Hand-over after visiting a company that rents service robots to hotel chains and runs them on its own fleet software. It is short of night staff and wants a hotel delivery service robot: it takes orders from reception to the rooms, rides the lift alone and shows advertisements on the way. Volume is 2,000 a year, at a works cost of about 2,400 euros.

**Load.** Guest orders reach 15 kg. Stock runs reach 40 kg, with at most 32.5 kg of it in the lower of two compartments and 7.5 kg in the upper. Each takes a bag 260 mm wide and 250 mm deep, 210 mm high below and 150 mm above. A spilt 0.75 litre bottle must stay inside and wash out.

**Door.** It opens and locks by itself, in 3 s at most. Its free edge presses a hand with no more than 25 N. Guests lean on it with 50 N.

**Driving.** Indoors, 1.5 m/s, short ramps of 10 degrees, 20 mm lift gaps. It turns on the spot in a 700 mm aisle and sees low suitcases and overhanging trays. Height at most 1,150 mm, so that a seated guest can use the 10.1 inch touch screen. Mass 65 kg, because two people load it into a van.

**Power.** Five hours' work at the 130 W average they expect, then a recharge in 4 hours. Their docks charge 25.6 V batteries with 7.5 A, through contacts 168 and 196 mm above the floor.

**Advertising screen.** They supply a 21.5 inch panel, 292.2 x 495.6 x 15 mm and 3.2 kg, with four M3 threads in its long sides, for mounting upright on VESA 100.

**Safety.** An emergency stop to ISO 13850. Touching a person stops the robot even if software hangs. Without power it holds on a ramp, yet staff can push it away and get the goods out.

# The design

**What the ramp and the aisle ask**

I expect 68 kg empty, so 108 kg loaded. On 10 degrees that pulls back with 108 x 9.81 x sin 10° = 184 N. This number sizes motors, brakes and grip. The aisle sizes the plan.

Two driven wheels stand on the base's middle line, 380 mm apart, with castors ahead and behind. Turning on the spot, the bumper's front corners sweep a circle of 625 mm. With the drive at the rear, 190 mm further back, the same body would sweep 944 mm and jam in the aisle.

**Keeping the drive wheels on the floor**

A rigid base fails at the foot of the ramp. The front castor is 190 x tan 10° = 34 mm up, so the drive wheels hang 17 mm in the air. Sprung wheels reach the floor but take no share of the cargo: set to the empty robot's 315 N, they need a grip of 184/315 = 0.58.

I put both drive wheels and the front castor on one rocker, pivoted 72 mm ahead of the axle. The body stands on that pivot and two rear castors. Cargo now loads the tyres, to an estimated 455 N, and no spring lets the body pitch. At a ramp's crest the rocker turns about 7.5 degrees against the body; rubber stops allow 8.

An 8 mm steel plate clamps both axles into milled aluminium arms. Standing level, the pivot carries at most 455 x 190/118 = 733 N, or 367 N for each pillow block, which is rated at 3.2 kN.

**Motors and brakes**

Each wheel needs 184 x 0.085/2 = 7.8 N m on the ramp. A 6.5 inch hub motor gives 7 N m continuously and 18 N m at peak, so a loaded climb must stay short. Geared motors between the wheels would need their own bearings and take the low middle, where I want the 7 kg battery. The hub motor brings bearings, encoder and spring-applied brake in one bought unit, which also serves the cost aim.

Two brakes of 10 N m hold 20/0.085 = 235 N. A bumper hit, the stop button or a power loss closes them without software. If the computers hang at full speed, bumper and button act only once somebody is hit or presses, so the controller board carries a watchdog timer outside its processor. The processor feeds it only while the navigation computer reports fresh scans from the lidar and from both side scanners, which reach it through the interface computer. Unfed, it cuts the drives and closes the brakes, at most 0.2 s after any of the three hangs. A key switch opens the brakes for pushing, and the stop button still overrides it.

**Seeing suitcases, and carrying a cabin over the view**

A lidar on the roof would look over luggage. Mine looks out of a slot 24 mm high, 372 mm above the floor. The cabin stands on four 16 mm steel posts inside the 90 degree wedge that the lidar cannot see, and the loom rises there too. Small scanners in two side pods sweep upright planes for overhanging trays. A depth camera behind the dark front panel watches the floor.

**A bolted cabin frame**

Cargo floor and roof are laser-cut steel, joined by four aluminium bars of 16 x 20 mm. A welded tube frame would need a jig and straightening, so the cost aim decides for flat plates and screws. Cargo in the lower bay rests on an aluminium plate on two sills; the light upper load rests on the plastic liner, through a shelf on its ledges. A silicone tray catches spills.

**Covers**

At 2,000 a year I mould the covers in ABS. Thermoformed sheet is cheaper to tool, but gives no bosses or lapped seams and needs trimming each time. Walls are about 3 mm, and bosses and deep walls are drafted along the mould's opening. The side shells are about 570 mm tall and grow about 1 mm over 20 K, so they have 1 mm gaps and wide or slotted screw holes. The top is PC-ABS, the lenses and dark windows polycarbonate, and the bumper hollow EPDM over ribbon switches.

**A door that clears its own frame**

A shutter would need a track round the corner, where uprights and scanners stand. Two doors need two drives. One leaf, 318 mm wide, hangs on two gooseneck arms of 5 mm S355 steel, which swing its edge clear of the shell. A steel hat section welded to the inner sheet stiffens it against twist.

A worm gear motor drives the lower arm through a friction clutch, crank and link. The clutch slips at 4.5 N m, which is at most 4.9 N m at the hinge, or 15 N at the free edge. At 44 degrees a second the door opens 105 degrees in 2.4 s.

With the door open, the crank's tip rests on a stop in line with the link. Someone leaning 50 N on the edge pulls the link with 50 x 337/37 = 455 N, and the stop takes it instead of the motor. A solenoid bolt locks the door. A cable from a knob behind the rear hatch draws it without power.

**Screen, stop button and energy**

One bent steel spine from deck level to the roof carries the VESA pattern, the stop switch and the key switch. The upright screen takes the back from 478 mm upwards, which leaves the stop button at 446 mm.

The 25.6 V, 30 Ah pack holds 768 Wh. With a tenth kept back, that gives 691/130 = 5.3 h.

**Wiring, assembly and service**

Motor leads hang in loops that follow the rocker. The main loom passes grommets in the decks and climbs the right-hand uprights. The front skirt is wired on the bench and joins by one plug pair at its open side seam.

The order is: chassis and rocker, electronics tray, pan with bumper, lidar deck, front skirt and sensor panel. Then come cargo floor, door, roof, liner and rear spine. The side shells are screwed on partly from inside the cabin. The top, battery, rear skirt and hatch close the robot. To change the battery, staff remove the hatch, the rear skirt with its four screws, and the rear clamp.

**Check against the brief**

- Load of 40 kg, 7.5 kg of it above: to be tested. Bay floor and shelf hold by calculation: beside its sills the plate bends with 131 N x 51 mm = 6.7 N m, or 50 MPa if only 50 mm of its width carried it, and the shelf's 74 N over 310 mm make about 6 MPa; the alloy yields at about 160. The liner's ledges and the frame must still be worked out.
- Bags: met; 236 mm clear over the tray's rim for 210, 174 mm above the shelf for 150, and at least 270 mm of width for 260 over the bag's 250 mm depth.
- Spilt bottle: missed while driving. Standing level the tray holds about 1 litre, but braking or a ramp slops it over the low rim. Missed in the upper compartment too: the shelf has no rim and falls slightly towards the door. Both levels need trays with higher rims, worked out for ramp and braking. A 10 degree ramp alone asks for about 30 mm and the upper bag leaves 24, so the cabin must grow taller. Washing: met, the tray lies loose and lifts out.
- Door time: met, 2.4 s and 0.1 s for the bolt, against 3 s. Locking: met; a spring pushes the bolt 6 mm over the door's tongue.
- Door force: 15 N static at the free edge against 25 N, met; more nearer the hinge. Impact to be tested.
- Leaning guest: to be tested. I estimate 4 mm of movement at the shut door's free top corner.
- 1.5 m/s: 169 rpm at the wheel; to be tested loaded.
- 10 degree ramp: to be tested. Brakes have 51 N to spare, the floor must give a grip of about 0.45, and the front castor lifts at an estimated 10.2 degrees. Dry floor and crawling speed only. Those 0.2 degrees are no margin: the rocker's pivot must move forward, and the posts close ahead of its arms with it, worked out for the taller cabin and against the tyres' grip.
- 20 mm gap: met; a 75 mm castor sinks 1.4 mm. Steps are not covered.
- Riding the lift alone: to be tested; the interface computer has a lift radio, which must be matched to the hotel's lift and the buyer's fleet software.
- Aisle: met, 625 mm of 700. Height: met, 1,003 mm of 1,150.
- Suitcases and trays: to be tested.
- Mass: missed. Chassis 14.5, motors 8, battery with its cradle and the tray 10, frame 15, liner and door 8, covers 5, screens 4 and electronics 3.5 make 68 kg. Cargo floor, roof plate and electronics tray in aluminium save about 5.8 kg at the same thickness. Their stiffness must be worked out, and so must the mass that spill trays, switch strips, brake battery and taller cabin add.
- Five hours: met at 130 W with a new pack, 5.3 h; missed once it has lost more than 6% of its capacity. Would the buyer accept a new pack then? Recharge: 27 Ah/7.5 A = 3.6 h with the computers asleep; to be tested.
- Dock contacts: met, at 168 and 196 mm. Screen mount: met, VESA 100 on the spine, and the bezel is 498 mm high inside for the panel's 495.6. The buyer must confirm where the panel's M3 threads sit.
- Emergency stop: missed on height; 446 mm is under the 600 mm of ISO 13850. I traded it for the screen. The covers round it are white, not yellow. It must move to the top cover, in a yellow field; the room has to be found.
- Stop on touch: missed above and below the bumper, over the middle 100 mm of the right side, where the ribbon switches' leads come in, and at their insensitive ends in the middle of the left. Those ends lie 2 mm apart; stopped short as on the right, they would leave 100 mm there too. Elsewhere a hit stops the robot without software, but 235/108 = 2.2 m/s² needs 0.5 m from full speed. The sensors must slow it first. If their software hangs, the watchdog's 0.2 s add 0.3 m, which makes 0.8 m and the brakes' own delay; to be tested. Switch strips must cover the side gaps, the pan and the skirt where sensors, grilles and hatch leave room. Door, screen and pod windows leave them no place on the cabin: there, and where the skirt stays bare, the sensors must stop the robot before a touch, and a person they overlook stays a miss, on which the buyer has yet to decide.
- Without power: holding as for the ramp. Pushing: met while the pack's reserve lasts; with a dead pack it is missed until a charger in the socket feeds the brakes. A small second battery must open them, through the same key switch and stop button: two coils of 7 W take 2.3 Wh in ten minutes. Opening: to be tested; the hatch over the knob needs a screwdriver, and the door has no handle, only a 3 mm gap to pull at. The hatch must get a key lock and the door a finger grip.
- Cost: not costed; that must be done against the 2,400 euros before release. Bought hub motors, bolted flat plates and a single door drive serve it.

To the buyer: the model that follows has none of these changes yet. Pivot, stop button, switch strips, brake battery, spill trays, hatch lock, door grip, excess mass and the missing costing hold up its release.

design.py (build123d, millimetres) builds the pieces and their assembly, and ends with product, the parts list, where each made piece names the folder of its shop programs. Its other words: bodies: what moves as one, the first standing still; joins: how the copies of a body hold; joints: a tree, each at 0 in the pose drawn; stops: copies that meet at the end of a range; loops: pins that close a linkage; couples: gears, screws, belts and cables; rolls: how it runs on the floor; cables: drawn only; order: each copy with the way it comes from, and how far; show: about six seconds of the product at work; along: threaded on before the wire is fixed; carries: the load of its use; yearly: how many are made in a year; spec: the ratings, loads, sizes and flows of such a product; drives: what moves each axis; tools: tool points with their payload; harnesses: wires and cables with their ends, holds and runs, cut to length. Part 1 of 5:

FILE: design.py
"""Hotel delivery robot: a differential-drive base on a rocker, a two-bay cabin with a powered door, and two screens."""

import functools
import math

from build123d import *


# ---------------------------------------------------------------- sizes of the covers
WALL = 3
SEAM = 0.5
SHELL_GAP = 1  # round the tall side shells, for the scatter of their shrinkage
DRAFT = 1
LEAST_DRAFT = 0.6

# Sections: height, half width, reach to the front and rear, corner radii front and rear, turn of the front and side arcs.
FOOT = (112, 255, 273, 254, 30, 30, 27, 23)
SKIRT = (FOOT, (150, 246, 261, 247, 62, 66, 26, 22), (200, 237, 245, 238, 115, 125, 24, 22), (260, 233, 234, 233, 175, 190, 22, 22),
         (320, 231, 231, 231, 218, 226, 22, 22), (370, 230, 230, 230, 230, 230, 22, 22), (420, 230, 230, 230, 230, 230, 22, 22))
BODY = ((414, 228, 228, 228, 228, 228, 22, 22), (480, 218, 205, 223, 154, 208, 20, 20), (560, 207, 182, 219, 98, 172, 14, 15), (640, 200, 166, 217, 66, 140, 9, 11),
        (720, 197, 158, 217, 52, 113, 6, 7), (810, 197, 155, 218, 46, 88, 3.5, 5), (900, 198, 155, 221, 44, 68, 2.5, 4), (1000, 199, 155, 223, 44, 54, 2.5, 4))
REAR_TURNS = (8, 16)  # the least, behind the widest line
PAN_FLOOR, PAN_KNEE_Z, PAN_INSET = (45, 224, 228, 218, 190, 180, 27, 23), 87, 8.2
RIM_INSET, BEAD_W, BEAD_H = 2.9, 2, 2.8  # the pan's rim, and the bumper's beads that hook behind it
WAIST_R = 230
SKIRT_Z, SLOT_Z, SLOT_TOP, COLLAR_TOP = 112.5, 372, 396, 417
SLOT_END_Y, SLOT_BEVEL = 45, (1.4, 5)
BUMPER_Z, BUMPER_OUT, BUMPER_WALL = 89, 11.5, 2.8
RIM_Z = (BUMPER_Z + BUMPER_WALL, FOOT[0] - BUMPER_WALL)
RIBBON_END_Y, RIBBON_NOTCH_Y = 50, (14, 34)

PANEL_HALF, PANEL_Z, PANEL_T, PANEL_BACK_Y = 79, 130, 2.5, -166
PANEL_SCREWS, PANEL_SCREW_Z = [(s * x, y) for s in (-1, 1) for x, y in ((54, -181), (49, -196))], SLOT_Z - 0.5
TOE_XS, TOE_W, TOE_H, TOE_T, TOE_LIP = (-66, 0, 66), 16, 4, 2.2, 1.5
PANEL_FOOT_Y, PANEL_FOOT_R = -267.7, 420
GLOW_EDGE = ((97, PANEL_Z), (104, 205), (121, 276))
GRILLE_X, GRILLE_Z, GRILLE_PITCH, GRILLE_SLOT = 95, 363, 9, 4.2
GRILLE_ENDS = (149, 149, 149, 149, 148, 146, 143, 139, 134, 128)
SONAR_Z, SONAR_W, SONAR_H, SONAR_FACE_D = 278, 50, 22, 16
DEPTH_CAMERA, DEPTH_CAMERA_Z = (50, 19, 14), 303  # behind the infrared-clear panel; it sees the floor from 0.35 m ahead of the bumper
FRONT_WELLS = [(x, -208, 320) for x in (-16, 16)] + [(x, -238, 144) for x in (-50, 50)]
REAR_WELLS = [(x, y, z) for x in (-100, 100) for y, z in ((190, 330), (222, 144))]
WELL_D = 9.6

# Side seams: tongues of each skirt lie in rebates behind the other, and two of the front skirt's on each side are screwed to the frame
SEAM_SCREW_ZS, SEAM_SCREW_Y, FRONT_LAP_ZS, REAR_LAP_ZS = (150, 330), 7, (240,), (125, 195, 285, 354)
LAP_H, LAP_LIP, LAP_PLAY, LAP_L, LAP_DEEP, TONGUE_L, TONGUE_DEEP = 20, 1.6, 0.1, 10, 3.5, 15, 4.5
SEAM_HEAD_DEEP = 1.85

# Service hatch, charging contacts, switch flap and stop button on the back
HATCH_W, HATCH_H, HATCH_Z, HATCH_R = 230, 214, 237, 14
HATCH_SCREWS = [(0, 226, 335), (0, 245, 139)]
DOCK_Y, DOCK_Z, DOCK_W, DOCK_H = 225, 197, 100, 84
STRIP_ZS, STRIP_L, STRIP_W, STRIP_T, STRIP_PITCH = (168, 196), 80, 12, 6, 56
CHARGE_SOCKET_Z = 222
REAR_WINDOW_Z, REAR_WINDOW_W, REAR_WINDOW_H = 272, 124, 30
FLAP_Z, FLAP_W, FLAP_H = 392, 86, 42
SCOOP_EDGE, SCOOP_DEEP = ((62, 355, 14), (80, 420)), 1
STOP_Z, STOP_W, STOP_H, STOP_FACE_Y, STOP_TRAVEL = 446, 84, 56, 240, 4
STOP_HEAD_T, STOP_NECK, STOP_DEEP = 7, (68, 44), 20

DOOR_HALF, DOOR_GAP, DOOR_LIP = 159, 3, 1.2
JAMB_BEVEL, JAMB_R = ((452, 0.8), (500, 0.8), (580, 0.9), (660, 1.2), (740, 1.6), (830, 1.9), (920, 2)), 4  # height and depth: the lip of the door swings by
DOOR_EDGE = ((0, 441, 1200), (DOOR_HALF, 451, 9), (DOOR_HALF, 918, 8), (64, 936, 3), (54, 920, 4), (0, 929, 120))
DOOR_BOX_X, DOOR_BOX_Z, DOOR_BACK_Y = (-135, 153), (453, 915), -135
DOOR_SHEET, DOOR_FLANGE_Y = 2, -112
DOOR_SCREWS = [(x, z) for x in (-122, 140) for z in (555, 680, 880)]
DOOR_LEAD_X = -104
HAT_W, HAT_DEEP, HAT_BRIM, HAT_T, HAT_Z = 110, 11, 14, 1, (459, 909)
TAB_EDGE = ((0, 931, 120), (53, 922, 2), (64, 942.7, 0.5))
TAB_BOSS_X, CAMERA_Z = 40, 937
BELT_Z, BELT_H, BELT_FALL, LENS_T = 713, 27, 2, 2
BELT_END_X = DOOR_HALF + DOOR_GAP + 1.5
LED_W, LED_T = 10, 1.6
BUCKLE_W, BUCKLE_H = 82, 54

POD_Y, POD_Z, POD_R, POD_RIM_R = -15, 873, 45, 59
POD_ROOT_X, POD_FACE_X = 201.5, 242
POD_SHOULDER, POD_NECK, POD_TOP = 44, 86, 93  # above the scanner's axis
POD_WALL = 2.5
SLIT_X, SLIT_TOP = (211, 232), 26
WINDOW_X = (SLIT_X[0] - 2, SLIT_X[1] + 3)
POD_BOSSES = [(POD_Y + y, 911) for y in (-27, 27)]
SHELL_WALL, SHELL_SEAT_X, SHELL_TOP, POD_SEAT_X = 3.4, 193.5, 986.5, 208
POD_LENS = (72, 20)
FINGER_SCREW, FINGER_Y, FINGER_T, FINGER_SEAT = (11, -208), -200, 2.5, 16
POD_LEAD, BELT_LEAD_Y = (POD_Y + 18, POD_Z + 60), 25

TOP_FRONT_Y, TOP_FRONT_Z, TOP_EDGE, TOP_OVERHANG = -157, 950, 7, 1.5
TOP_SLOPE, TOP_SIDE_SLOPE, RIDGE_Y, SIDE_RIDGE_Y, TOP_REAR_Z = 14.5, 11, 52, 64, 989.5
TOP_FLAT_HALF = 140
TOUCH_SLOPE, TOUCH_Y, TOUCH_Z = 12.5, -50, 974.2
GLASS_W, GLASS_H, GLASS_T = 268, 168, 2
GLASS_GAP, GLASS_TAPE = 1, 1  # the cover shrinks and grows round the glass, which floats on foam tape
TOUCH_W, TOUCH_H = 230, 146
TAPE_RIM, TAPE_WINDOW = (GLASS_W - 2, GLASS_H - 2, 5), (TOUCH_W + 8, TOUCH_H + 8, 5)
CAP_AT, CAP_D, CAP_Z = (-70, 122), 66, 995
FIELD_AT, FIELD, FIELD_DEEP = (161, -10), (36, 56), 0.6  # sunk field beside the screen
VENT_X, VENT_Y, VENT_PITCH, VENT_ROWS, VENT_D = 112, 122, 10, 5, 4
MIC_Y, MIC_PITCH, MIC_COUNT, MIC_D = -144, 35, 4, 2.5
TOP_POSTS = [(-125, -45, 40), (125, -45, 40), (-50, 135, 60)]

BEZEL_HALF, BEZEL_Z, BEZEL_Y = 151, (478, 982), 227
SCREEN_Z, SCREEN_VIEW = 730, (268, 476)
BEZEL_SCREWS = [(217, z) for z in (500, 800)]

# ---------------------------------------------------------------- sizes of the inside
CHASSIS_Z, CHASSIS_T = 100, 6
CHASSIS_TOP = CHASSIS_Z + CHASSIS_T
WHEEL_D, WHEEL_W, TRACK = 170, 46, 380
AXLE_Z, AXLE_D, AXLE_FLATS = WHEEL_D / 2, 16, 14
CASTORS = [(0, -190), (-100, 190), (100, 190)]  # so far out that the loaded robot stands on 10 degrees with its castors turned in
CASTOR_D, CASTOR_W, CASTOR_TRAIL, CASTOR_HOLES = 75, 25, 24, (48, 48)
CASTOR_PLATE, CASTOR_HUB = (60, 60, 2.5), 32
# The drive wheels and the front castor share one rocker, and the body stands on its pivot and the rear castors: no spring lets it pitch, and cargo adds grip.
# Empty, with 15 and with 40 kg the tyres press with 315, 370 and 455 N, and the rear castors stay down to 3.2, 2.8 and 2.7 m/s2 of braking.
PIVOT_Y, ROCKER_SWING = -72, 8  # the crest and the foot of a 10 degree ramp take 7.5 degrees each
PILLOW_X, PILLOW_BORE, PILLOW_HIGH, PILLOW_BASE, PILLOW_HOLES = 111, 17, 24, (18, 85, 7), 67  # KP003
INSERT_D, INSERT_REACH, INSERT_SCREW_AT = 24, (5, 12.5), 9.5
PIVOT_Z = CHASSIS_TOP + PILLOW_HIGH
PIVOT_SEAT, PIVOT_SEAT_L, PIVOT_PRESS, PIVOT_PLAY, PIVOT_COLLAR, PIVOT_JOURNAL_L = 16, 30, 0.05, 0.03, 20, 19
ROCKER_X, ROCKER_W, ROCKER_Y, ROCKER_Z, STEM_L = 140, 35, (-88, 63), (114, 148), 48
STEM_FOOT_Z = AXLE_Z - AXLE_FLATS / 2 + 0.5
BEAM_TOP, BEAM_T, BEAM_R, BEAM_HALF = AXLE_Z - AXLE_FLATS / 2, 8, 10, 28
NOSE_W, NOSE_Y, NOSE_SLOPE, NOSE_WINDOW_Y = 68, (-222, -156), 35, (-232, -132)
PAD_D, PAD_H, BUMP_STOP_AT, DROOP_STOP_Y = 20, 8, (50, 15.5), 50
POSTS, POST_L = [(s * x, y) for s in (-1, 1) for x, y in ((160, -106), (140, 79))], 150
PAN_SCREWS = [(s * x, y) for s in (-1, 1) for x, y in ((100, -126), (20, 148))]
BATTERY, BATTERY_Y, SUPPLY_VOLTS = (170, 270, 130), 25, 25.6
CRADLE_T, CRADLE_L, CLAMP_T, CLAMP_W, CLAMP_TOE = 1.5, 230, 2, 98, 22
CLAMP_HOLES, BATTERY_PAD, PAD_FITTED = [(-41, 13), (41, 13)], (90, 12, 6), 4
EARTH_AT = (-170, -126)
SEAM_BRACKET_X, SEAM_BRACKET_W, SEAM_BRACKET_T, SEAM_BRACKET_FEET = 246, 20, 3, [(-16, y) for y in (-5, 5)]
CLIP_AT, CLIP_R, CLIP_SCREW_X = (68, -70), 5, 11
LEAD_HOLES = [(s * CLIP_AT[0], -142) for s in (-1, 1)]
FAN_AT, FAN, FAN_T, FAN_HOLES = (-135, -168), 60, 25, 50
PILLARS = [(s * x, y) for s in (-1, 1) for x, y in ((131, -106), (165, 112))]
PILLAR_D, PILLAR_TOP_TAP = 16, 5
ANGLE_W, ANGLE_T, ANGLE_FOOT, ANGLE_LEG, ANGLE_HOLE = 24, 4, 36, 46, 38
ANGLE_SCREWS = (18, 29)

TRAY_Z, TRAY_T = CHASSIS_TOP + POST_L, 3
TRAY_TOP = TRAY_Z + TRAY_T
DRIVER, DRIVER_Y = (136, 96, 32), -40
COMPUTER, COMPUTER_Y = (120, 100, 44), 118
BOARD_X, BOARD_SIZE, BOARD_T, BOARD_LIFT = 130, (90, 140), 1.6, 10
BOARD_HOLES = [(x, y) for x in (-40, 40) for y in (-65, 0, 65)]
DOCK_SENSOR_Y = 203

DECK_T, DECK_R = 4, 226
DECK_Z = SLOT_Z - DECK_T
LIDAR_Y, LIDAR_Z, LIDAR_W, LIDAR_HEAD_D = -178, 337, 50, 38
HANGER_SCREWS = [(x, -150) for x in (-54, 54)]
SPEAKER_AT, SPEAKER_TURN, SPEAKER, SPEAKER_DEEP, SPEAKER_HOLES = (113, -177, 322), 32, 52, 34, 42
SPEAKER_FOOT = [(x, 34) for x in (-12, 12)]
DECK_TIES, TIE_MOUNT_H = [(-70, -95), (-22, -35), (10, -55), (70, -95), (30, -85)], 14
LOOM_AT = (176, 30)
LOOM_HOLES = [LOOM_AT, (80, 17), (-80, 120)]
LOOM_HOLE_D = 30
RELEASE_AT, RELEASE_THREAD = (66, 165), 10
SLOT_POSTS = [(s * x, y) for s in (-1, 1) for x, y in ((45, -64), (135, 125))]

FLOOR_Z, FLOOR_T, FLOOR_R = 433, 4, 215
FLOOR_TOP = FLOOR_Z + FLOOR_T
COLLAR_BOSSES = [(s * x, y) for s in (-1, 1) for x, y in ((70, -168), (200, -30))]
UPRIGHT_X, UPRIGHT_YS, UPRIGHT = 171, (-35, 70), (16, 20)
FRAME_X = UPRIGHT_X + UPRIGHT[0] / 2
CLOCK_PIN_AT, CLOCK_PIN_D, CLOCK_PIN_L = (4.5, 6.5), 3, 12
ROOF_Z, ROOF_T, ROOF_FRONT_Y, ROOF_REAR_Y = 920, 3, -130, 196
ROOF_TOP = ROOF_Z + ROOF_T
SHELL_SCREWS = [(170, -78, 940), (170, 104, 968)]  # the driver passes over the interface computer
SHELL_HOLE, SHELL_SLOT = 4.5, 6.5
MOUTH_Y, BAY_REAR_Y, BAY_HALF, BAY_Z, BAY_CORNER = -131, 201, 155, (465, 902), 100
LEDGE, REAR_LEDGE, SHELF_Z, SHELF_T = 5, 1, 717.5, 3
DRIP_TRAY_T, DRIP_TRAY_TOP = 2.5, 481
LINER_LUG_ZS = (530, 840)
SILL_X, SILL_YS, SILL_T, SILL_SCREWS = (-60, 22), (-104, 118), 10, (-48, 12)
BAY_FLOOR_HALF, BAY_FLOOR_Y, BAY_FLOOR_T = 125, (-115, 135), 4
PLUG_D, LOW_BOSS_Z, BELT_BOSS_DROP = 10, 512, 10
SPINE_Y, SPINE_T, SPINE_HALF, SPINE_FOOT_Z, SPINE_SCREW_X = 206, 2.5, 60, 377, 46
VESA = 100  # VESA MIS-D
MONITOR, MONITOR_PLAY = (292.2, 495.6, 15), 0.2  # M215 panel, 10.6 thick, on its back plate
MONITOR_BOARD, MONITOR_BOARD_AT = (76, 46, 12), (-103, 220)
BUTTON_X = 17
SCANNER, SCANNER_HOLES, SCANNER_PLATE_T, SCANNER_SCREW_ZS = 56, 46, 10, (812, 834)
HEAD_BOARD_AT, HEAD_BOARD_SIZE = (-85, 55), (90, 70)
HEAD_BOARD_HOLES = [(x, y) for x in (-40, 40) for y in (-30, 30)]
INTERFACE, INTERFACE_AT = (120, 80, 28), (75, 95)

HINGE, PIN_HOLE, ARM_HOLE = (-177, -113), 4.1, 4.2  # close holes place the pins and the arms
BUSH_PLAY, BUSH_PRESS = 0.06, 0.06
DOOR_SWING = 105
ARM_ZS, ARM_T, ARM_R, ARM_W, ARM_ANGLE = (455, 908), 5, (50, 70), 17, 59
ARM_SCREWS = [(x, -121) for x in (-118, -90)]
LINK_PIN_R, CRANK_R, CRANK_ANGLE, CRANK_Z, CRANK_T = 52, 55, 135, 445, 5
DOOR_MOTOR_AT = (-104, 19)
CLUTCH_D, CLUTCH_SPIGOT, CLUTCH_Z = 30, 16, (-7.5, 15)  # from the crank's underside
HINGE_BASE_T, HINGE_BASE_W, HINGE_BASE_Y = 12, 16, (-61.5, -46)
DOOR_STOP, DOOR_STOP_X, DOOR_STOP_SCREWS, DOOR_BUFFER_H = (32, 12, 12), 125, [(-9, 0), (9, 0)], 3
LOCK_AT, LOCK_STROKE = (80, -94), 8
DOOR_SENSOR_AT = (106, -94)


# ---------------------------------------------------------------- shape helpers
SIDES = (-1, 1)
HANDS = ((1, -1, "Left"), (2, 1, "Right"))  # copy number, side, and name as seen from the front
X, Y, Z = Vector(1, 0, 0), Vector(0, 1, 0), Vector(0, 0, 1)
STANDING = (Align.CENTER, Align.CENTER, Align.MIN)
HANGING = (Align.CENTER, Align.CENTER, Align.MAX)
CUT, KEEP = Mode.SUBTRACT, Mode.INTERSECT
FAR = 400
CLEAR = {2.5: 2.9, 3: 3.4, 4: 4.5, 5: 5.5, 6: 6.6}
SUNK = {size: 2.24 * size for size in (3, 4, 5)}  # ISO 10642 heads
PITCH = {2.5: 0.45, 3: 0.5, 4: 0.7, 5: 0.8, 6: 1}


def tan(degrees):
    return math.tan(math.radians(degrees))


def polar(r, degrees, about=(0, 0)):
    return about[0] + r * math.cos(math.radians(degrees)), about[1] + r * math.sin(math.radians(degrees))


def grid(size, about=(0, 0)):
    return [(about[0] + i * size[0] / 2, about[1] + j * size[1] / 2) for i in SIDES for j in SIDES]


def outline(*corners):
    """A flat face through corners (x, y) or (x, y, radius)."""
    points, spans = [Vector(c[0], c[1]) for c in corners], []
    for k, corner in enumerate(corners):
        p, r = points[k], corner[2] if len(corner) > 2 else 0
        u, v = (points[k - 1] - p).normalized(), (points[(k + 1) % len(points)] - p).normalized()
        half = math.radians(u.get_angle(v)) / 2
        spans.append((p + u * r / math.tan(half), p + (u + v).normalized() * (r / math.sin(half) - r), p + v * r / math.tan(half)) if r else (p,))
    edges = []
    for a, b in zip(spans, spans[1:] + spans[:1]):
        edges += [Edge.make_three_point_arc(*a)] if len(a) > 1 else []
        edges += [Edge.make_line(a[-1], b[0])] if (a[-1] - b[0]).length > 1e-6 else []
    face = Face(Wire(edges))
    return face if face.normal_at().Z > 0 else -face


def symmetric(*half):
    """The outline of which half is the right side, from the bottom up."""
    return outline(*half, *[(-c[0], *c[1:]) for c in half[::-1] if c[0]])


def oblong(w, h, r, at=(0, 0)):
    return outline(*[(at[0] + i * w / 2, at[1] + j * h / 2, r) for i, j in ((-1, -1), (1, -1), (1, 1), (-1, 1))])


def grown(face, by):
    return Face(face.outer_wire().offset_2d(by)) if by else face


def along_x(face, x0, x1):
    return Solid.extrude(Plane.YZ.offset(x0) * face, X * (x1 - x0))


def along_y(face, y0, y1):
    return Solid.extrude(Plane.XZ.offset(-y0) * face, Y * (y1 - y0))


def along_z(face, z0, z1):
    return Solid.extrude(Plane.XY.offset(z0) * face, Z * (z1 - z0))


def block(x=(-FAR, FAR), y=(-FAR, FAR), z=(0, 1100)):
    return Solid.make_box(*(abs(b - a) for a, b in (x, y, z)), Plane((min(x), min(y), min(z))))


def rod(at, way, d, length, draft=0):
    """A cylinder from at along way; with draft it widens on its way."""
    plane = Plane(Vector(at), z_dir=way)
    return Solid.make_cone(d / 2, d / 2 + length * tan(draft), length, plane) if draft else Solid.make_cylinder(d / 2, length, plane)


def pilot(at, way, depth):
    """The cored hole for a 3.5 thread-forming screw."""
    return rod(at, way, 2.9, depth, -LEAST_DRAFT)


def funnel(w, h, r, at, y0, y1, draft):
    """A rounded oblong at y0 that widens toward y1."""
    more = abs(y1 - y0) * tan(draft)
    return Solid.make_loft([(Plane.XZ.offset(-y) * oblong(w + 2 * g, h + 2 * g, r + g, at)).outer_wire() for y, g in ((y0, 0), (y1, more))], ruled=True)


def well(seat, way, t, length=40):
    """A screw well whose floor bears on seat, t under its visible face."""
    return rod(Vector(seat) + way * (WALL - t), way, WELL_D + 1.6 * t, length, DRAFT)


def quarter(half, reach, r, front_turn, side_turn):
    """Start, middle and end of a corner arc that lies between a crowned front and a crowned side, then the middle of the side's arc."""
    (c1, s1), (c2, s2) = polar(1, front_turn), polar(1, side_turn)
    u, v, det = half - r * (c2 - s1), reach - r * (c1 - s2), s1 * s2 - (1 - c1) * (1 - c2)
    front_r, side_r = (u * s2 - v * (1 - c2)) / det, (v * s1 - u * (1 - c1)) / det
    start = (front_r * s1, reach - front_r * (1 - c1))
    return [start, polar(r, 45, (start[0] - r * s1, start[1] - r * c1)), *(polar(side_r, a, (half - side_r, 0)) for a in (side_turn, side_turn / 2))]


def section(row, inset=0, z=None):
    height, half, front, rear, front_r, rear_r, *turns = row
    ahead = quarter(half - inset, front - inset, front_r - inset, *turns)
    behind = quarter(half - inset, rear - inset, rear_r - inset, *map(max, turns, REAR_TURNS))
    right = [*behind, (half - inset, 0), *[(x, -y) for x, y in ahead[::-1]]]
    ring = [*right, (0, inset - front), *[(-x, y) for x, y in right[::-1]], (0, rear - inset), right[0]][::-1]
    return Wire([Edge.make_three_point_arc(*[(*p, height if z is None else z) for p in ring[k:k + 3]]) for k in range(0, 20, 2)])


@functools.cache
def hull(rows, inset=0):
    """The smooth solid through the sections, inset under the visible face."""
    return Solid.make_loft([section(row, inset) for row in rows])


def on_hull(rows, start, way):
    """Where a ray from inside meets the visible face."""
    return max((p for p, _ in hull(rows).find_intersection_points(Axis(start, way))), key=way.dot)


def layer(rows, outer, inner, window):
    """What lies in the window between two depths under the visible face."""
    with BuildPart() as skin:
        add(window)
        add(hull(rows, outer), mode=KEEP)
        add(hull(rows, inner), mode=CUT)
    return skin.part


# ---------------------------------------------------------------- covers of the base
# A *_form(t) is a cover's solid shape, t under its visible face: the cover is form(0) less form(WALL).
def foot_band(*rows):
    """The solid through the skirt's foot at each (height, inset)."""
    return Solid.make_loft([section(FOOT, inset, z) for z, inset in rows], ruled=True)


def rim_inset(z):
    return RIM_INSET - (z - RIM_Z[0]) * tan(DRAFT)


def pan_form(t):
    (low, high), slant = RIM_Z, tan(22.5)
    groove_top = low + BEAD_H + 0.2
    with BuildPart() as form:
        add(foot_band(*[(z, rim_inset(z) + t) for z in (low + 2 * t, high + t)]))
        add(foot_band((low - 1, RIM_INSET + WALL - 0.1), (groove_top, RIM_INSET + WALL)), mode=CUT)
        add(Solid.make_loft([section(PAN_FLOOR, t * slant, PAN_FLOOR[0] + t), section(FOOT, PAN_INSET + 0.2 + t, PAN_KNEE_Z + t * slant),
                             section(FOOT, PAN_INSET + t, groove_top + 1 + t)], ruled=True))
        add([well((*p, CHASSIS_Z), -Z, t, 70) for p in PAN_SCREWS], mode=CUT)
    return form.part


def make_pan():
    with BuildPart() as pan:
        add(pan_form(0))
        add(pan_form(WALL), mode=CUT)
        add(pan_openings(), mode=CUT)
        add(pan_notch(), mode=CUT)
        add([rod((*p, 0), Z, CLEAR[4], 120) for p in PAN_SCREWS], mode=CUT)
    return pan.part


def pan_notch():  # lets the ribbon switches' leads in
    y0, y1 = RIBBON_NOTCH_Y
    return along_x(outline((y0, 99, 3), (y1, 99, 3), (y1 + 1, 120), (y0 - 1, 120)), 235, 270)


def pan_openings():
    wheels = [Solid.make_loft([(Pos(0, 0, z) * oblong(WHEEL_W + 12 + 2 * g, WHEEL_D + 12 + 2 * g, 16 + g, (s * TRACK / 2, 0))).outer_wire() for z, g in ((30, 1), (86, 0))]) for s in SIDES]
    inside_rim = foot_band((25, PAN_INSET + 5), (90, PAN_INSET + 6))
    swept = CASTOR_D + 2 * CASTOR_TRAIL
    return wheels + [rod((*p, 86), -Z, swept + room, 56, DRAFT) & inside_rim for p, room in zip(CASTORS, (20, 8, 8))]


def round_the_foot(profile, end):
    """A profile (outward, height) swept along the front or rear half of the skirt's foot."""
    pieces = []
    for edge in section(FOOT, z=0).edges().filter_by(lambda e: (e @ 0.5).Y * end > 0):
        out = (edge @ 0 - edge.arc_center).normalized()
        axis = Axis(edge.arc_center, out.cross(edge % 0))
        pieces.append(Solid.revolve(Plane(edge @ 0, out, out.cross(Z)) * profile, math.degrees(edge.length / edge.radius), axis))
    return pieces


def make_bumper(end):  # two halves that butt at the sides
    """Both lips hook behind the pan's rim, and the skirt shuts the upper one in."""
    top, low, out, w, (rim_low, rim_top) = FOOT[0], BUMPER_Z, BUMPER_OUT, BUMPER_WALL, RIM_Z
    mid, under, over = (top + low) / 2, -RIM_INSET - WALL, -rim_inset(rim_top - BEAD_H) - WALL
    profile = outline((under - BEAD_W, low), (out, low, 10), (out, top, 8), (over - BEAD_W, top),
                      (over - BEAD_W, rim_top - BEAD_H, 0.8), (over, rim_top - BEAD_H, 0.5), (over, rim_top), (out - w, rim_top, 8 - w),
                      (out - w, mid + 1.1), (3.5, mid + 0.9), (3.5, mid - 0.9), (out - w, mid - 1.1),  # the rib presses the ribbon switch
                      (out - w, rim_low, 10 - w), (under, rim_low), (under, rim_low + BEAD_H, 0.5), (under - BEAD_W, rim_low + BEAD_H, 0.8))
    with BuildPart() as bumper:
        add(round_the_foot(profile, end))
    return bumper.part


def make_ribbon_switch(end):
    low, high = BUMPER_Z + 6, FOOT[0] - 6
    with BuildPart() as ribbon:
        add(round_the_foot(outline((-rim_inset(low), low), (2.4, low, 1.5), (2.4, high, 1.5), (-rim_inset(high), high)), end))
        add(block((0, FAR), (-RIBBON_END_Y, RIBBON_END_Y)), mode=CUT)  # room for the leads
        add(block((-FAR, 0), (-1, 1)), mode=CUT)  # on the left the two ribbons nearly meet
    return ribbon.part


def front_recess():
    return symmetric(*[(*p, r) for p, r in zip(GLOW_EDGE, (2, 500, 2))], (PANEL_HALF, GLOW_EDGE[-1][1]), (PANEL_HALF, SLOT_TOP))


def glow_slot(side, w):
    (_, low), _, (_, high) = GLOW_EDGE
    return outline((side * (88 - w / 2), low + 18 - w), (side * (88 + w / 2), low + 18 - w), (side * (98 + w / 2), high - 30 + w), (side * (98 - w / 2), high - 30 + w))


def slot_bevel():
    deep, wide = SLOT_BEVEL
    profile = outline((WAIST_R - 1.5 * deep, SLOT_Z + wide / 2), (WAIST_R + deep, SLOT_Z - 2 * wide), (WAIST_R + deep, SLOT_TOP + 2 * wide), (WAIST_R - 1.5 * deep, SLOT_TOP - wide / 2))
    return Solid.revolve(Plane.XZ * profile, 360, Axis.Z)


@functools.cache
def seam_plane(z):
    """On the right seam, with x out of the wall; near the top the wall counts as upright."""
    low, middle, high = (on_hull(SKIRT, (0, SEAM, z + rise), X).X for rise in (-LAP_H / 2, 0, LAP_H / 2))
    lean = round(math.degrees(math.atan2(low - high, LAP_H))) * (z < SEAM_SCREW_ZS[1])
    return Plane(Pos(round(middle, 1), 0, z) * Rot(0, -lean, 0))


def seam_point(z, depth):
    return seam_plane(z).from_local_coords((-depth, SEAM_SCREW_Y, 0))


def lap(z, way, play=0):
    """A tongue on each side that points along way, its root running out in the wall; with play, the rebates for them."""
    length, deep = (TONGUE_L, TONGUE_DEEP) if z in SEAM_SCREW_ZS else (LAP_L, LAP_DEEP)
    face, tip, half = play - LAP_LIP - LAP_PLAY, length + 5 * play, LAP_H / 2 + 5 * play
    root = way * round(on_hull(SKIRT, seam_point(z, deep - WALL + 1), Y * -way).Y)
    inner = [((y + ANGLE_W / 2 - SEAM_SCREW_Y) * tan(LEAST_DRAFT) + lead_in - deep, way * y) for y, lead_in in ((tip, 0.4), (tip - 2, 0), (root, 0))]
    back = [(-2 * deep, way * tip), (-2 * deep, 0)] if play else inner
    plan = outline((face, 0), (face - tip * tan(DRAFT), way * tip), *back)
    side = outline(*[(way * y, s * (half - y * tan(2))) for s, y in ((-1, root), (-1, tip), (1, tip), (1, root))])
    tongue = seam_plane(z) * (along_z(plan, -LAP_H, LAP_H) & along_x(side, -FAR, 0))
    return [tongue, tongue.mirror(Plane.YZ)]


def laps(way, play=0):
    return [solid for z in (SEAM_SCREW_ZS + FRONT_LAP_ZS if way > 0 else REAR_LAP_ZS) for solid in lap(z, way, play)]


def seam_screws():
    """Their heads, with z outward."""
    return [Plane((s * p.X, p.Y, p.Z), z_dir=(s * out.X, 0, out.Z)) for p, out in ((seam_point(z, SEAM_HEAD_DEEP), seam_plane(z).x_dir) for z in SEAM_SCREW_ZS) for s in SIDES]


def toes(front, back, low, high, play=0):
    """What lies at the panel's toes, between two depths behind its lower edge and two heights over it."""
    outer, inner = (rod((0, PANEL_FOOT_Y + PANEL_FOOT_R, PANEL_Z + low), Z, 2 * (PANEL_FOOT_R - depth), high - low) for depth in (front, back))
    return [(outer & block((x - TOE_W / 2 - play, x + TOE_W / 2 + play), (-FAR, 0))).cut(inner) for x in TOE_XS]


def toe_slots(front=TOE_LIP - 0.15):
    return toes(front, 12, -TOE_H - 0.4, 2 * TOE_H + 0.5, 0.5)


def front_skirt_form(t):
    with BuildPart() as form:
        add(hull(SKIRT, t))
        add(along_y(grown(front_recess(), t + 0.2), -FAR, -120).cut(hull(SKIRT, PANEL_T + 0.1 + t)), mode=CUT)
        add([well(p, -Y, t) for p in FRONT_WELLS], mode=CUT)
    return form.part


def make_front_skirt(drilled=True):
    with BuildPart() as skirt:
        add(front_skirt_form(0))
        add(block(y=(-FAR, -SEAM / 2), z=(SKIRT_Z, SLOT_Z)), mode=KEEP)
        add(front_skirt_form(WALL), mode=CUT)
        add(slot_bevel(), mode=CUT)
        add(laps(1))
        add(laps(-1, LAP_PLAY) + toe_slots(), mode=CUT)
        with BuildSketch(Plane.XZ.offset(120)):
            for side in SIDES:
                for k, end in enumerate(GRILLE_ENDS):
                    with Locations((side * (GRILLE_X + end) / 2, GRILLE_Z - k * GRILLE_PITCH)):
                        RectangleRounded(end - GRILLE_X, GRILLE_SLOT, 1.5)
                add(glow_slot(side, LED_W + 2))
            with Locations((0, SONAR_Z)):
                SlotOverall(SONAR_W + 12, SONAR_H + 12)
            add(symmetric((DEPTH_CAMERA[0] / 2 + 2, SONAR_Z), (DEPTH_CAMERA[0] / 2 + 2, DEPTH_CAMERA_Z + DEPTH_CAMERA[2] / 2 + 1, 3)))
            with Locations((0, SLOT_Z)):
                Rectangle(2 * PANEL_HALF + 0.8, 2 * DECK_T + 0.6)  # for the panel's flange
            for size, wells in ((3, FRONT_WELLS[:2]), (4, FRONT_WELLS[2:])):
                with Locations(*[(x, z) for x, _, z in wells]):
                    Circle(CLEAR[size] / 2)
        extrude(amount=FAR, mode=CUT)
        if drilled:
            with Locations(*seam_screws()):
                CounterSinkHole(CLEAR[4] / 2, SUNK[4] / 2, WALL, 90)
    return skirt.part


def panel_flange():
    """The panel's top, which closes the slot's floor round the lidar."""
    with BuildPart() as flange:
        add(along_z(symmetric((PANEL_HALF, -240), (PANEL_HALF - 1.5, PANEL_BACK_Y), (LIDAR_W / 2 + 1.5, PANEL_BACK_Y), (LIDAR_W / 2 + 0.5, LIDAR_Y - LIDAR_W / 2 - 0.5)), DECK_Z - 1, SLOT_Z + 1))
        add(along_x(outline((-240, DECK_Z - 0.4), (PANEL_BACK_Y, DECK_Z + 0.4), (PANEL_BACK_Y, SLOT_Z + 1), (-240, SLOT_Z + 1)), -FAR, FAR), mode=KEEP)
        add(hull(SKIRT, PANEL_T / 3), mode=KEEP)
    return flange.part


def make_sensor_panel(drilled=True):
    """Its toes drop behind the edge of the skirt's recess; then its top is screwed down."""
    with BuildPart() as panel:
        add(layer(SKIRT, 0, PANEL_T, block((-PANEL_HALF, PANEL_HALF), (-FAR, 0), (PANEL_Z, SLOT_Z))))
        add(panel_flange())
        add(toes(TOE_LIP, TOE_LIP + TOE_T, -TOE_H, TOE_H - 0.5))
        add(along_x(outline((-240, SLOT_Z), (-160, SLOT_Z - 0.8), (-160, SLOT_TOP), (-240, SLOT_TOP)), -FAR, FAR), mode=CUT)  # draft
        with BuildSketch(Plane.XZ):
            with Locations((0, SONAR_Z)):
                SlotOverall(SONAR_W + 0.2, SONAR_H + 0.2)
        extrude(amount=FAR, mode=CUT)
        if drilled:
            with Locations(*[(*p, PANEL_SCREW_Z) for p in PANEL_SCREWS]):
                CounterSinkHole(CLEAR[3] / 2, SUNK[3] / 2, DECK_T + 1, 90)
    return panel.part


def make_skirt_lens(side):
    corners = [(PANEL_HALF + 0.3, PANEL_Z, 1), *[(*p, r) for p, r in zip(GLOW_EDGE, (2, 500, 2))], (PANEL_HALF + 0.3, GLOW_EDGE[-1][1], 1)]
    return layer(SKIRT, 0, PANEL_T, along_y(outline(*[(side * x, z, r) for x, z, r in corners]), -FAR, 0))


def make_skirt_led(side):
    return layer(SKIRT, PANEL_T + 0.1, PANEL_T + LED_T, along_y(glow_slot(side, LED_W), -FAR, 0))


def make_grille_cloth(side):
    low = GRILLE_Z - 9 * GRILLE_PITCH - 2.5
    return layer(SKIRT, WALL + 0.1, WALL + 0.7, block((side * (GRILLE_X - 5), side * (GRILLE_ENDS[0] + 5)), (-FAR, 0), (low, DECK_Z - 1)))


def hatch_outline(more=0):
    return oblong(HATCH_W + 2 * more, HATCH_H + 2 * more, HATCH_R + more, (0, HATCH_Z))


def flap_outline(more=0):
    return oblong(FLAP_W + 2 * more, FLAP_H + 2 * more, 8 + more, (0, FLAP_Z))


def slot_ends():
    flare = (SLOT_END_Y + 5) * tan(DRAFT)
    return along_x(outline((-5, SLOT_Z), (SLOT_END_Y, SLOT_Z + flare, 9), (SLOT_END_Y, SLOT_TOP - flare, 9), (-5, SLOT_TOP)), -FAR, FAR)


def bevel_run_out(side, r=50):
    """Rounds the slot's bevel off behind the slot's end."""
    x = math.sqrt((WAIST_R - SLOT_BEVEL[0]) ** 2 - SLOT_END_Y ** 2) + SLOT_END_Y * tan(DRAFT)
    return rod((side * (x + r), -1, (SLOT_Z + SLOT_TOP) / 2), Y, 2 * r, 2 * SLOT_END_Y, DRAFT)


def rear_skirt_form(t):
    with BuildPart() as form:
        add(hull(SKIRT, t))
        add(along_y(hatch_outline(t + 0.8), 120, FAR).cut(hull(SKIRT, WALL + 0.1 + t)), mode=CUT)
        add(along_y(flap_outline(t * 0.8 + 0.6), 120, FAR).cut(hull(SKIRT, PANEL_T + 0.1 + t)), mode=CUT)
        add([well(p, Y, t) for p in REAR_WELLS], mode=CUT)
    return form.part


def make_rear_skirt():
    with BuildPart() as skirt:
        add(rear_skirt_form(0))
        add(block(y=(SEAM / 2, FAR), z=(SKIRT_Z, COLLAR_TOP)), mode=KEEP)
        add(rear_skirt_form(WALL).cut(*[rod((x, y - 12, z), Y, 7, 20, DRAFT) for x, y, z in HATCH_SCREWS]), mode=CUT)
        add(slot_ends(), mode=CUT)
        add([slot_bevel() & bevel_run_out(s) for s in SIDES], mode=CUT)
        add(laps(-1))
        add(laps(1, LAP_PLAY), mode=CUT)
        add(along_y(symmetric(*SCOOP_EDGE), 120, FAR).cut(hull(SKIRT, SCOOP_DEEP)), mode=CUT)
        with BuildSketch(Plane.XZ.offset(-120)):
            add(oblong(HATCH_W - 54, HATCH_H - 32, 10, (0, HATCH_Z)))
            add(flap_outline(-6))
            with Locations(*[(x, z) for x, _, z in REAR_WELLS]):
                Circle(CLEAR[4] / 2)
            with Locations(*[(x, z) for x, _, z in HATCH_SCREWS]):
                Circle(1.4)
        extrude(amount=-FAR, mode=CUT)
    return skirt.part


def hatch_form(t):
    with BuildPart() as form:
        add(hull(SKIRT, t))
        add(funnel(DOCK_W + 2 * t, DOCK_H + 2 * t, 8 + t, (0, DOCK_Z), DOCK_Y - t, DOCK_Y + 40, 3), mode=CUT)
    return form.part


def rear_window_outline(more=0):
    return oblong(REAR_WINDOW_W + 2 * more, REAR_WINDOW_H + 2 * more, 7 + more, (0, REAR_WINDOW_Z))


def make_hatch():
    with BuildPart() as hatch:
        add(hatch_form(0))
        add(along_y(hatch_outline(), 120, FAR), mode=KEEP)
        add(hatch_form(WALL), mode=CUT)
        add(along_y(rear_window_outline(0.2), 120, FAR).cut(hull(SKIRT, 1.6)), mode=CUT)
        add([rod((x, y + 3.5, z), Y, 7.5, 10) for x, y, z in HATCH_SCREWS], mode=CUT)
        with BuildSketch(Plane.XZ.offset(-120)):
            add(rear_window_outline(-4))
            with Locations(*[(s * STRIP_PITCH / 2, z) for s in SIDES for z in STRIP_ZS]):
                Circle(CLEAR[4] / 2)
            with Locations(*[(x, z) for x, _, z in HATCH_SCREWS]):
                Circle(2)
            with Locations((0, CHARGE_SOCKET_Z)):
                Circle(10.1)  # GX20 panel hole
            with Locations(*[(0, z) for z in STRIP_ZS]):
                Circle(3.75)  # for the strips' terminals, which bear on metal only
        extrude(amount=-FAR, mode=CUT)
    return hatch.part


def make_rear_window():
    return layer(SKIRT, 0, 1.5, along_y(rear_window_outline(), 120, FAR))


def make_switch_flap():
    seat = SPINE_Y + SPINE_T + 3
    with BuildPart() as flap:
        add(layer(SKIRT, 0, PANEL_T, along_y(flap_outline(), 120, FAR)))
        add(rod((0, seat, FLAP_Z), Y, 10, WAIST_R - 1.5 - seat, DRAFT))  # carries the magnet
        add(rod((0, seat, FLAP_Z), Y, 7, WAIST_R - WALL - seat, -DRAFT), mode=CUT)
        add(along_y(oblong(20, 6, 2, (0, FLAP_Z - FLAP_H / 2)), 120, FAR), mode=CUT)  # nail notch
    return flap.part


def scan_shadow(back):
    """The wedge behind the lidar's 270 degree scan."""
    tip = LIDAR_Y + back * math.sqrt(2)
    return outline((0, tip, 75 - back), (300, tip + 300), (300, FAR), (-300, FAR), (-300, tip + 300))


def collar_wall():
    foot = SLOT_Z + 0.3
    lean = (SLOT_TOP + 1 - foot) * tan(LEAST_DRAFT)
    outer, inner = (Solid.make_loft([(Pos(0, 0, z) * scan_shadow(b)).outer_wire() for z, b in rows]) for rows in (((foot, lean), (SLOT_TOP + 1, 0)), ((foot - 1, 2.5 - lean), (SLOT_TOP + 2, 2.5))))
    return outer.cut(inner)


def make_collar():
    inside = WAIST_R - WALL
    with BuildPart() as collar:
        with BuildSketch(Plane.XZ):
            add(outline((inside - 6, SLOT_TOP), (WAIST_R - 0.4, SLOT_TOP, 4), (WAIST_R, COLLAR_TOP, 1.5), (inside, COLLAR_TOP), (inside - 0.4, SLOT_TOP + WALL, 1), (inside - 6, SLOT_TOP + WALL)))
        revolve(axis=Axis.Z)
        add(block(y=(-SEAM / 2, FAR)), mode=CUT)
        with BuildPart():
            add(block(z=(SLOT_TOP, SLOT_TOP + WALL)).cut(along_z(scan_shadow(6), SLOT_Z, COLLAR_TOP)))
            add(collar_wall())
            add(rod((0, 0, SLOT_Z), Z, 2 * inside - 3, 30, LEAST_DRAFT), mode=KEEP)
        add([rod((*p, FLOOR_Z), -Z, 7.5, FLOOR_Z - SLOT_TOP - 1, LEAST_DRAFT) for p in COLLAR_BOSSES])
        add([pilot((*p, FLOOR_Z), -Z, 14) for p in COLLAR_BOSSES], mode=CUT)
        add([rod((*p, SLOT_TOP), Z, 4.4, 20, -LEAST_DRAFT) for p in COLLAR_BOSSES], mode=CUT)
        add(rod((0, LIDAR_Y, SLOT_Z), Z, LIDAR_HEAD_D + 3, 40), mode=CUT)
    return collar.part


# ---------------------------------------------------------------- covers of the cabin
@functools.cache
def under_top(t):
    """All that lies more than t below the top's visible face."""
    def profile(x, slope, ridge):
        ahead, behind = TOP_FRONT_Y - 90, BEZEL_Y + 60
        peak = TOP_FRONT_Z + (ridge - TOP_FRONT_Y) * tan(slope)
        tail = TOP_REAR_Z - (peak - TOP_REAR_Z) * 60 / (BEZEL_Y - ridge)
        side = outline((ahead, 300), (behind, 300), (behind, tail - t), (ridge, peak - t, 80), (ahead, TOP_FRONT_Z - 90 * tan(slope) - t))
        return (Plane.YZ.offset(x) * side).outer_wire()

    edge, middle = (TOP_SIDE_SLOPE, SIDE_RIDGE_Y), (TOP_SLOPE, RIDGE_Y)
    return Solid.make_loft([profile(x, *p) for x, p in ((-260, edge), (-203, edge), (-TOP_FLAT_HALF, middle), (TOP_FLAT_HALF, middle), (203, edge), (260, edge))], ruled=True)


def belt_z(y):
    return BELT_Z - (y + 147) * tan(BELT_FALL)


def side_belt(height, start=100):
    """The belt's room on the right side, drafted along X."""
    half = [(x, height / 2 + (x - 180) * tan(LEAST_DRAFT)) for x in (start, 260)]
    face = outline(*[(x, belt_z(-250) - h) for x, h in half], *[(x, belt_z(-250) + h) for x, h in half[::-1]])
    return Solid.extrude(Plane.XZ.offset(250) * face, (0, 500, belt_z(250) - belt_z(-250)))


def shell_bosses():
    """Where the shell bears on the uprights; its screws are driven from inside the cabin."""
    return [(FRAME_X, UPRIGHT_YS[0], LOW_BOSS_Z), *[(FRAME_X, y, round(belt_z(y)) - BELT_BOSS_DROP) for y in UPRIGHT_YS]]


def shell_room(t):
    """The inside of the side shell, t under its visible face; the wall steps in behind the belt."""
    with BuildPart() as room:
        add(hull(BODY, t))
        add(side_belt(BELT_H + 2 * t).cut(hull(BODY, WALL + t)), mode=CUT)
    return room.part


def shell_openings():
    (_, sill, sill_r), (_, low, low_r), (_, high, _), (x, z, _), *_ = DOOR_EDGE
    g = DOOR_GAP
    doorway = symmetric((0, sill - g, sill_r), (DOOR_HALF + g, low - g, low_r + g), (DOOR_HALF + g, high + g, JAMB_R), (x - 1.5, z + g), (x + 6, z + 16))
    rear = symmetric((STOP_NECK[0] / 2 + SHELL_GAP, SLOT_TOP), (STOP_NECK[0] / 2 + SHELL_GAP, BEZEL_Z[0] + 1.8), (BEZEL_HALF - 2.5, BEZEL_Z[0] + 3.2), (BEZEL_HALF - 2.5, 1050))
    return [along_y(doorway, -FAR, -100), along_y(rear, 100, FAR)]


def jamb_bevel():
    edge = [on_hull(BODY, (DOOR_HALF + DOOR_GAP, 0, z), -Y) + Vector(-1.5, depth) for z, depth in JAMB_BEVEL]
    run_out = Wire.make_polygon([edge[-1], edge[-1] + Vector(0, -8, 12), edge[0] + Vector(0, -12, -12), edge[0]], close=False)
    return Solid.extrude(Face(Wire([Edge.make_spline(edge), *run_out.edges()])), Vector(polar(20, 2)))


def finger_flange():
    """Under the door the shell turns in over the cargo floor, and is screwed to it."""
    slope, top, end = tan(LEAST_DRAFT), FLOOR_TOP + FINGER_T, 110
    side = outline(*[(x, FLOOR_TOP - (x - FINGER_SEAT) * slope) for x in (0, end)], *[(x, top + (x - FINGER_SCREW[0]) * slope) for x in (end, 0)])
    with BuildPart() as flange:
        with BuildSketch():
            add(outline((0, -240), (end, -240), (end, FINGER_Y), (0, FINGER_Y - end * slope)))
            with Locations((0, FINGER_SCREW[1])):
                SlotCenterToCenter(2 * FINGER_SCREW[0] + 2, CLEAR[4], mode=CUT)
        extrude(amount=2 * FAR)
        add(along_y(side, -FAR, 0), mode=KEEP)
    return flange.part


@functools.cache
def make_side_shell():
    pads = [rod((SHELL_SEAT_X, *p), X, 10, 8, DRAFT) for p in POD_BOSSES] + [rod(p, X, 7, 38, LEAST_DRAFT) for p in SHELL_SCREWS + shell_bosses()]
    with BuildPart() as shell:
        add(hull(BODY))
        add(block(x=(SHELL_GAP / 2, FAR), z=(COLLAR_TOP + SHELL_GAP, SHELL_TOP)), mode=KEEP)  # the two shells meet under the door
        add(under_top(TOP_EDGE + SHELL_GAP), mode=KEEP)
        add(shell_room(SHELL_WALL).cut(*pads, finger_flange()), mode=CUT)
        add([rod((POD_SEAT_X, *p), -X, 8, 12, DRAFT) for p in POD_BOSSES])
        add(side_belt(BELT_H + 0.4).cut(hull(BODY, LENS_T + 0.1)), mode=CUT)
        add(side_belt(LED_W + 2).cut(hull(BODY, LENS_T + LED_T + 0.4)), mode=CUT)
        for opening in (*shell_openings(), jamb_bevel()):
            add(opening, mode=CUT)
        add([pilot(p, X, 30) & hull(BODY, WALL) for p in SHELL_SCREWS + shell_bosses()] + [rod((POD_SEAT_X, *p), -X, 3.8, 16, DRAFT) for p in POD_BOSSES], mode=CUT)
        with BuildSketch(Plane.YZ.offset(FRAME_X - 1)):
            add(oblong(SCANNER + 28, SCANNER + 4, 14, (POD_Y + 7, POD_Z)))
            with Locations(POD_LEAD, (BELT_LEAD_Y, belt_z(BELT_LEAD_Y))):
                SlotOverall(18, 8)  # leads of the pod's and the belt's light
        extrude(amount=60, mode=CUT)
    return shell.part


def make_hinge_side_shell():
    return mirror(make_side_shell(), Plane.YZ)


def handed(part, side):
    return part if side > 0 else mirror(part, Plane.YZ)


def belt_run(height, outer, inner, short):
    with BuildPart() as run:
        add(layer(BODY, outer, inner, side_belt(height, BEZEL_HALF + 1.5 + short)))
        add(block((0, BELT_END_X + short), (-FAR, 0)), mode=CUT)
    return run.part


def make_belt_lens(side=1):
    return handed(belt_run(BELT_H, 0, LENS_T, 0), side)


def make_belt_led(side=1):
    return handed(belt_run(LED_W, LENS_T + 0.3, LENS_T + LED_T + 0.3, 3), side)


def door_belt(half, more=0):
    h, bulge = BELT_H / 2 + more, BUCKLE_H / 2 + 4 + more
    return symmetric((0, BELT_Z - bulge, 40), (56, BELT_Z - h, 30), (half, BELT_Z - h), (half, BELT_Z + h), (56, BELT_Z + h, 30), (0, BELT_Z + bulge, 40))


def door_room(t):
    with BuildPart() as room:
        add(hull(BODY, t))
        add(along_y(door_belt(DOOR_HALF - 12 + t, t), -FAR, -100).cut(hull(BODY, 2.8 + t)), mode=CUT)
    return room.part


def hinge_relief():
    """Thins the door's hinge edge, which swings round the shell's."""
    with BuildPart() as relief:
        add(block((-FAR, 5 - DOOR_HALF), (-FAR, 0)))
        add(hull(BODY, DOOR_LIP), mode=KEEP)
    return relief.part

def make_door_skin():
    (x0, x1), (z0, z1), back = DOOR_BOX_X, DOOR_BOX_Z, DOOR_BACK_Y - DOOR_SHEET
    middle = ((x0 + x1) / 2, (z0 + z1) / 2)
    rim = funnel(x1 - x0, z1 - z0, 6, middle, back, -240, LEAST_DRAFT).cut(funnel(x1 - x0 - 2.6, z1 - z0 - 2.6, 4.7, middle, back, -240, -LEAST_DRAFT))
    bosses = [rod((x, back, z), -Y, 7, 70, LEAST_DRAFT) for x, z in DOOR_SCREWS]
    with BuildPart() as door:
        add(along_y(symmetric(*DOOR_EDGE), -FAR, -100))
        add(hull(BODY), mode=KEEP)
        add(door_room(WALL).cut(rim, *bosses), mode=CUT)
        add(along_y(door_belt(DOOR_HALF + 2, 0.2), -FAR, -100).cut(hull(BODY, LENS_T - 0.4)), mode=CUT)
        add(along_y(oblong(2 * DOOR_HALF - 30, LED_W + 2, 2, (0, BELT_Z)), -FAR, -100).cut(hull(BODY, LENS_T + LED_T - 0.1)), mode=CUT)
        add(hinge_relief(), mode=CUT)
        add([pilot((x, back, z), -Y, 40) & hull(BODY, 2.4) for x, z in DOOR_SCREWS], mode=CUT)
        add(along_y(oblong(18, 8, 3, (DOOR_LEAD_X, BELT_Z)), -FAR, -100), mode=CUT)
        add(along_z(outline((DOOR_LEAD_X - 5, back + 1), (DOOR_LEAD_X - 4, back - 8, 3), (DOOR_LEAD_X + 4, back - 8, 3), (DOOR_LEAD_X + 5, back + 1)), z1 - 5, z1 + 2), mode=CUT)
    return door.part


def make_door_lens():
    with BuildPart() as lens:
        add(layer(BODY, 0, LENS_T - 0.5, along_y(door_belt(DOOR_HALF), -FAR, -100)))
        add(hinge_relief(), mode=CUT)
    return lens.part


def make_door_led():
    return layer(BODY, LENS_T - 0.2, LENS_T + LED_T - 0.2, along_y(oblong(2 * DOOR_HALF - 34, LED_W, 1, (0, BELT_Z)), -FAR, -100))


def buckle_outline(less=0):
    w, h = BUCKLE_W / 2, BUCKLE_H / 2
    return grown(symmetric((0, -h - 2, 36), (w, -h / 2, 11), (w, h / 2, 11), (0, h + 2, 36)), -less)


def make_buckle():
    with BuildPart() as buckle:
        extrude(buckle_outline(), 4, dir=Z)
        chamfer(buckle.faces().sort_by(Axis.Z)[-1].edges(), 2)
        add(along_z(buckle_outline(8), 2.5, 5), mode=CUT)
    return buckle.part


def make_buckle_plate():
    with BuildPart() as plate:
        extrude(buckle_outline(8.3), 1.5, dir=Z)
    return plate.part


def make_camera_tab():
    with BuildPart() as tab:
        add(layer(BODY, -TOP_OVERHANG, WALL - TOP_OVERHANG, along_y(symmetric(*TAB_EDGE), -FAR, -100)))
        for side in SIDES:
            seat = (side * TAB_BOSS_X, ROOF_FRONT_Y, CAMERA_Z)
            add(rod(seat, -Y, 6.6, 24, LEAST_DRAFT))
            add(pilot(seat, -Y, 22), mode=CUT)
        add(rod((0, -140, CAMERA_Z), -Y, 6, 30), mode=CUT)
    return tab.part


def u_sweep(profile, rise):
    """A profile (radius, x) swept round the lower half of the scanner's axis and up both sides; built about that axis."""
    flat = Plane((0, 0, 0), Y, -Z) * profile
    with BuildPart() as sweep:
        add(Solid.revolve(flat, 180, Axis((0, 0, 0), -X)))
        add([Solid.extrude(f, Z * rise) for f in (flat, flat.rotate(Axis.X, 180))])
    return sweep.part


POD_PLACE = Pos(0, POD_Y, POD_Z)
POD_LEAN = Rot(TOP_SIDE_SLOPE, 0, 0)
BROW_ANGLE = math.degrees(math.atan2(POD_FACE_X - POD_ROOT_X, POD_NECK - POD_SHOULDER))


def brow(side=1):
    """The place of the pod's lens: z out of the sloping face, x along it."""
    middle = (side * (POD_FACE_X + POD_ROOT_X) / 2, (POD_SHOULDER + POD_NECK) / 2 * tan(TOP_SIDE_SLOPE), (POD_SHOULDER + POD_NECK) / 2)
    out_x, out_z = polar(1, BROW_ANGLE)
    return POD_PLACE * POD_LEAN * Plane(middle, Y, (side * out_x, 0, out_z)).location


def pod_form(t):
    face, root, sunk = POD_FACE_X - t, POD_ROOT_X - t, t * tan(BROW_ANGLE / 2)
    lean = (POD_FACE_X - POD_ROOT_X) * tan(2)
    across = outline((0, 185 - t), (POD_RIM_R + 0.6 - t, 185 - t), (POD_RIM_R - t, root, 3 - t), (POD_R + lean - t, root, 8 + t), (POD_R - t, face, 5 - t), (0, face))
    upright = outline((170, -90), (face + 0.5, -90), (face + 0.5, POD_SHOULDER - 0.5 - sunk, 22 - t), (root + 0.5, POD_NECK - 0.5 - sunk, 8 + t), (root + 0.5, POD_TOP - t), (170, POD_TOP + 1 - t))
    with BuildPart() as form:
        add(u_sweep(across, 130))
        add(POD_LEAN * along_y(upright, -120, 120), mode=KEEP)
    return POD_PLACE * form.part


def pod_slit():
    x0, x1 = SLIT_X
    return POD_PLACE * along_y(outline((x0 - 0.4, -POD_RIM_R), (x1 + 0.4, -POD_RIM_R), (x1 - 0.5, SLIT_TOP, 5), (x0 + 0.5, SLIT_TOP, 5)), -70, 70)


def pod_ribs():
    """They tie both bosses to the walls, against a hand that leans on the pod."""
    def rib(w, h, at):
        return Solid.make_loft([(Plane.YZ.offset(x) * oblong(w + g, h + g, 0, at)).outer_wire() for x, g in ((POD_SEAT_X + 1, 0), (POD_FACE_X + 8, 0.9))], ruled=True)

    return [rib(4 * POD_R, 1, (POD_Y, POD_BOSSES[0][1])), *[rib(1, 15, p) for p in POD_BOSSES]]


@functools.cache
def make_pod():
    with BuildPart() as pod:
        add(pod_form(0))
        add(pod_form(POD_WALL).cut(*[rod((POD_SEAT_X, *p), X, 7, 40, LEAST_DRAFT) for p in POD_BOSSES], *pod_ribs()), mode=CUT)
        add(hull(BODY, -0.05), mode=CUT)
        add(pod_slit(), mode=CUT)
        add([pilot((POD_SEAT_X, *p), X, 30) for p in POD_BOSSES], mode=CUT)
        add(pod_lens_room(), mode=CUT)
    return pod.part


def make_hinge_side_pod():
    return mirror(make_pod(), Plane.YZ)


def pod_lens_room():
    return Solid.extrude(Pos(-8, 0, 0) * brow() * oblong(POD_LENS[0] + 0.2, POD_LENS[1] + 0.2, 2), X * 16)


def make_pod_lens():
    shift = POD_WALL * tan(BROW_ANGLE)
    with BuildPart() as lens:
        add(Solid.extrude(oblong(*POD_LENS, 2), (0, shift, -POD_WALL)))
    return lens.part


def window_r(x):
    return POD_R - POD_WALL - 0.1 + (POD_FACE_X - POD_WALL - x) * tan(2)


def make_pod_window():
    """Dark to the eye, clear to the scanner; built about the scanner's axis."""
    (x0, x1), (r0, r1) = WINDOW_X, map(window_r, WINDOW_X)
    return u_sweep(outline((r0 - 1.5, x0), (r0, x0), (r1, x1), (r1 - 1.5, x1)), SLIT_TOP + 4)


def bezel_form(t):
    low, high = BEZEL_Z
    with BuildPart() as form:
        add(funnel(2 * (BEZEL_HALF - t), high - low - 2 * t, 5 - t, (0, (low + high) / 2), BEZEL_Y - t, 120 - t, LEAST_DRAFT))
        chamfer(form.faces().sort_by(Axis.Y)[-1].edges(), 2 - 0.6 * t)
    return form.part


def bezel_window():
    return funnel(SCREEN_VIEW[0] + 2, SCREEN_VIEW[1] + 2, 1, (0, SCREEN_Z), BEZEL_Y - WALL - 1, BEZEL_Y + 1, 20)


def make_bezel(drilled=True):
    seat = MONITOR[0] / 2 + MONITOR_PLAY
    pads = [along_z(outline((s * (seat - 0.1), BEZEL_Y), (s * (seat + 0.1), y - 6), (s * (BEZEL_HALF + 2), y - 14), (s * (BEZEL_HALF + 2), BEZEL_Y)), z - 5, z + 5) for s in SIDES for y, z in BEZEL_SCREWS]
    with BuildPart() as bezel:
        add(bezel_form(0))
        add(bezel_form(WALL).cut(*pads), mode=CUT)
        add(hull(BODY, -0.3), mode=CUT)
        add(bezel_window(), mode=CUT)
        if drilled:
            add([rod((-FAR, *p), X, CLEAR[3], 2 * FAR) for p in BEZEL_SCREWS], mode=CUT)
    return bezel.part


def stop_cap_form(t):
    with BuildPart() as form:
        add(funnel(STOP_W - 2 * t, STOP_H - 2 * t, 12 - t, (0, 0), -STOP_HEAD_T - t, -t, -2))
        fillet(form.faces().sort_by(Axis.Y)[-1].edges(), 5 - t)
    return form.part
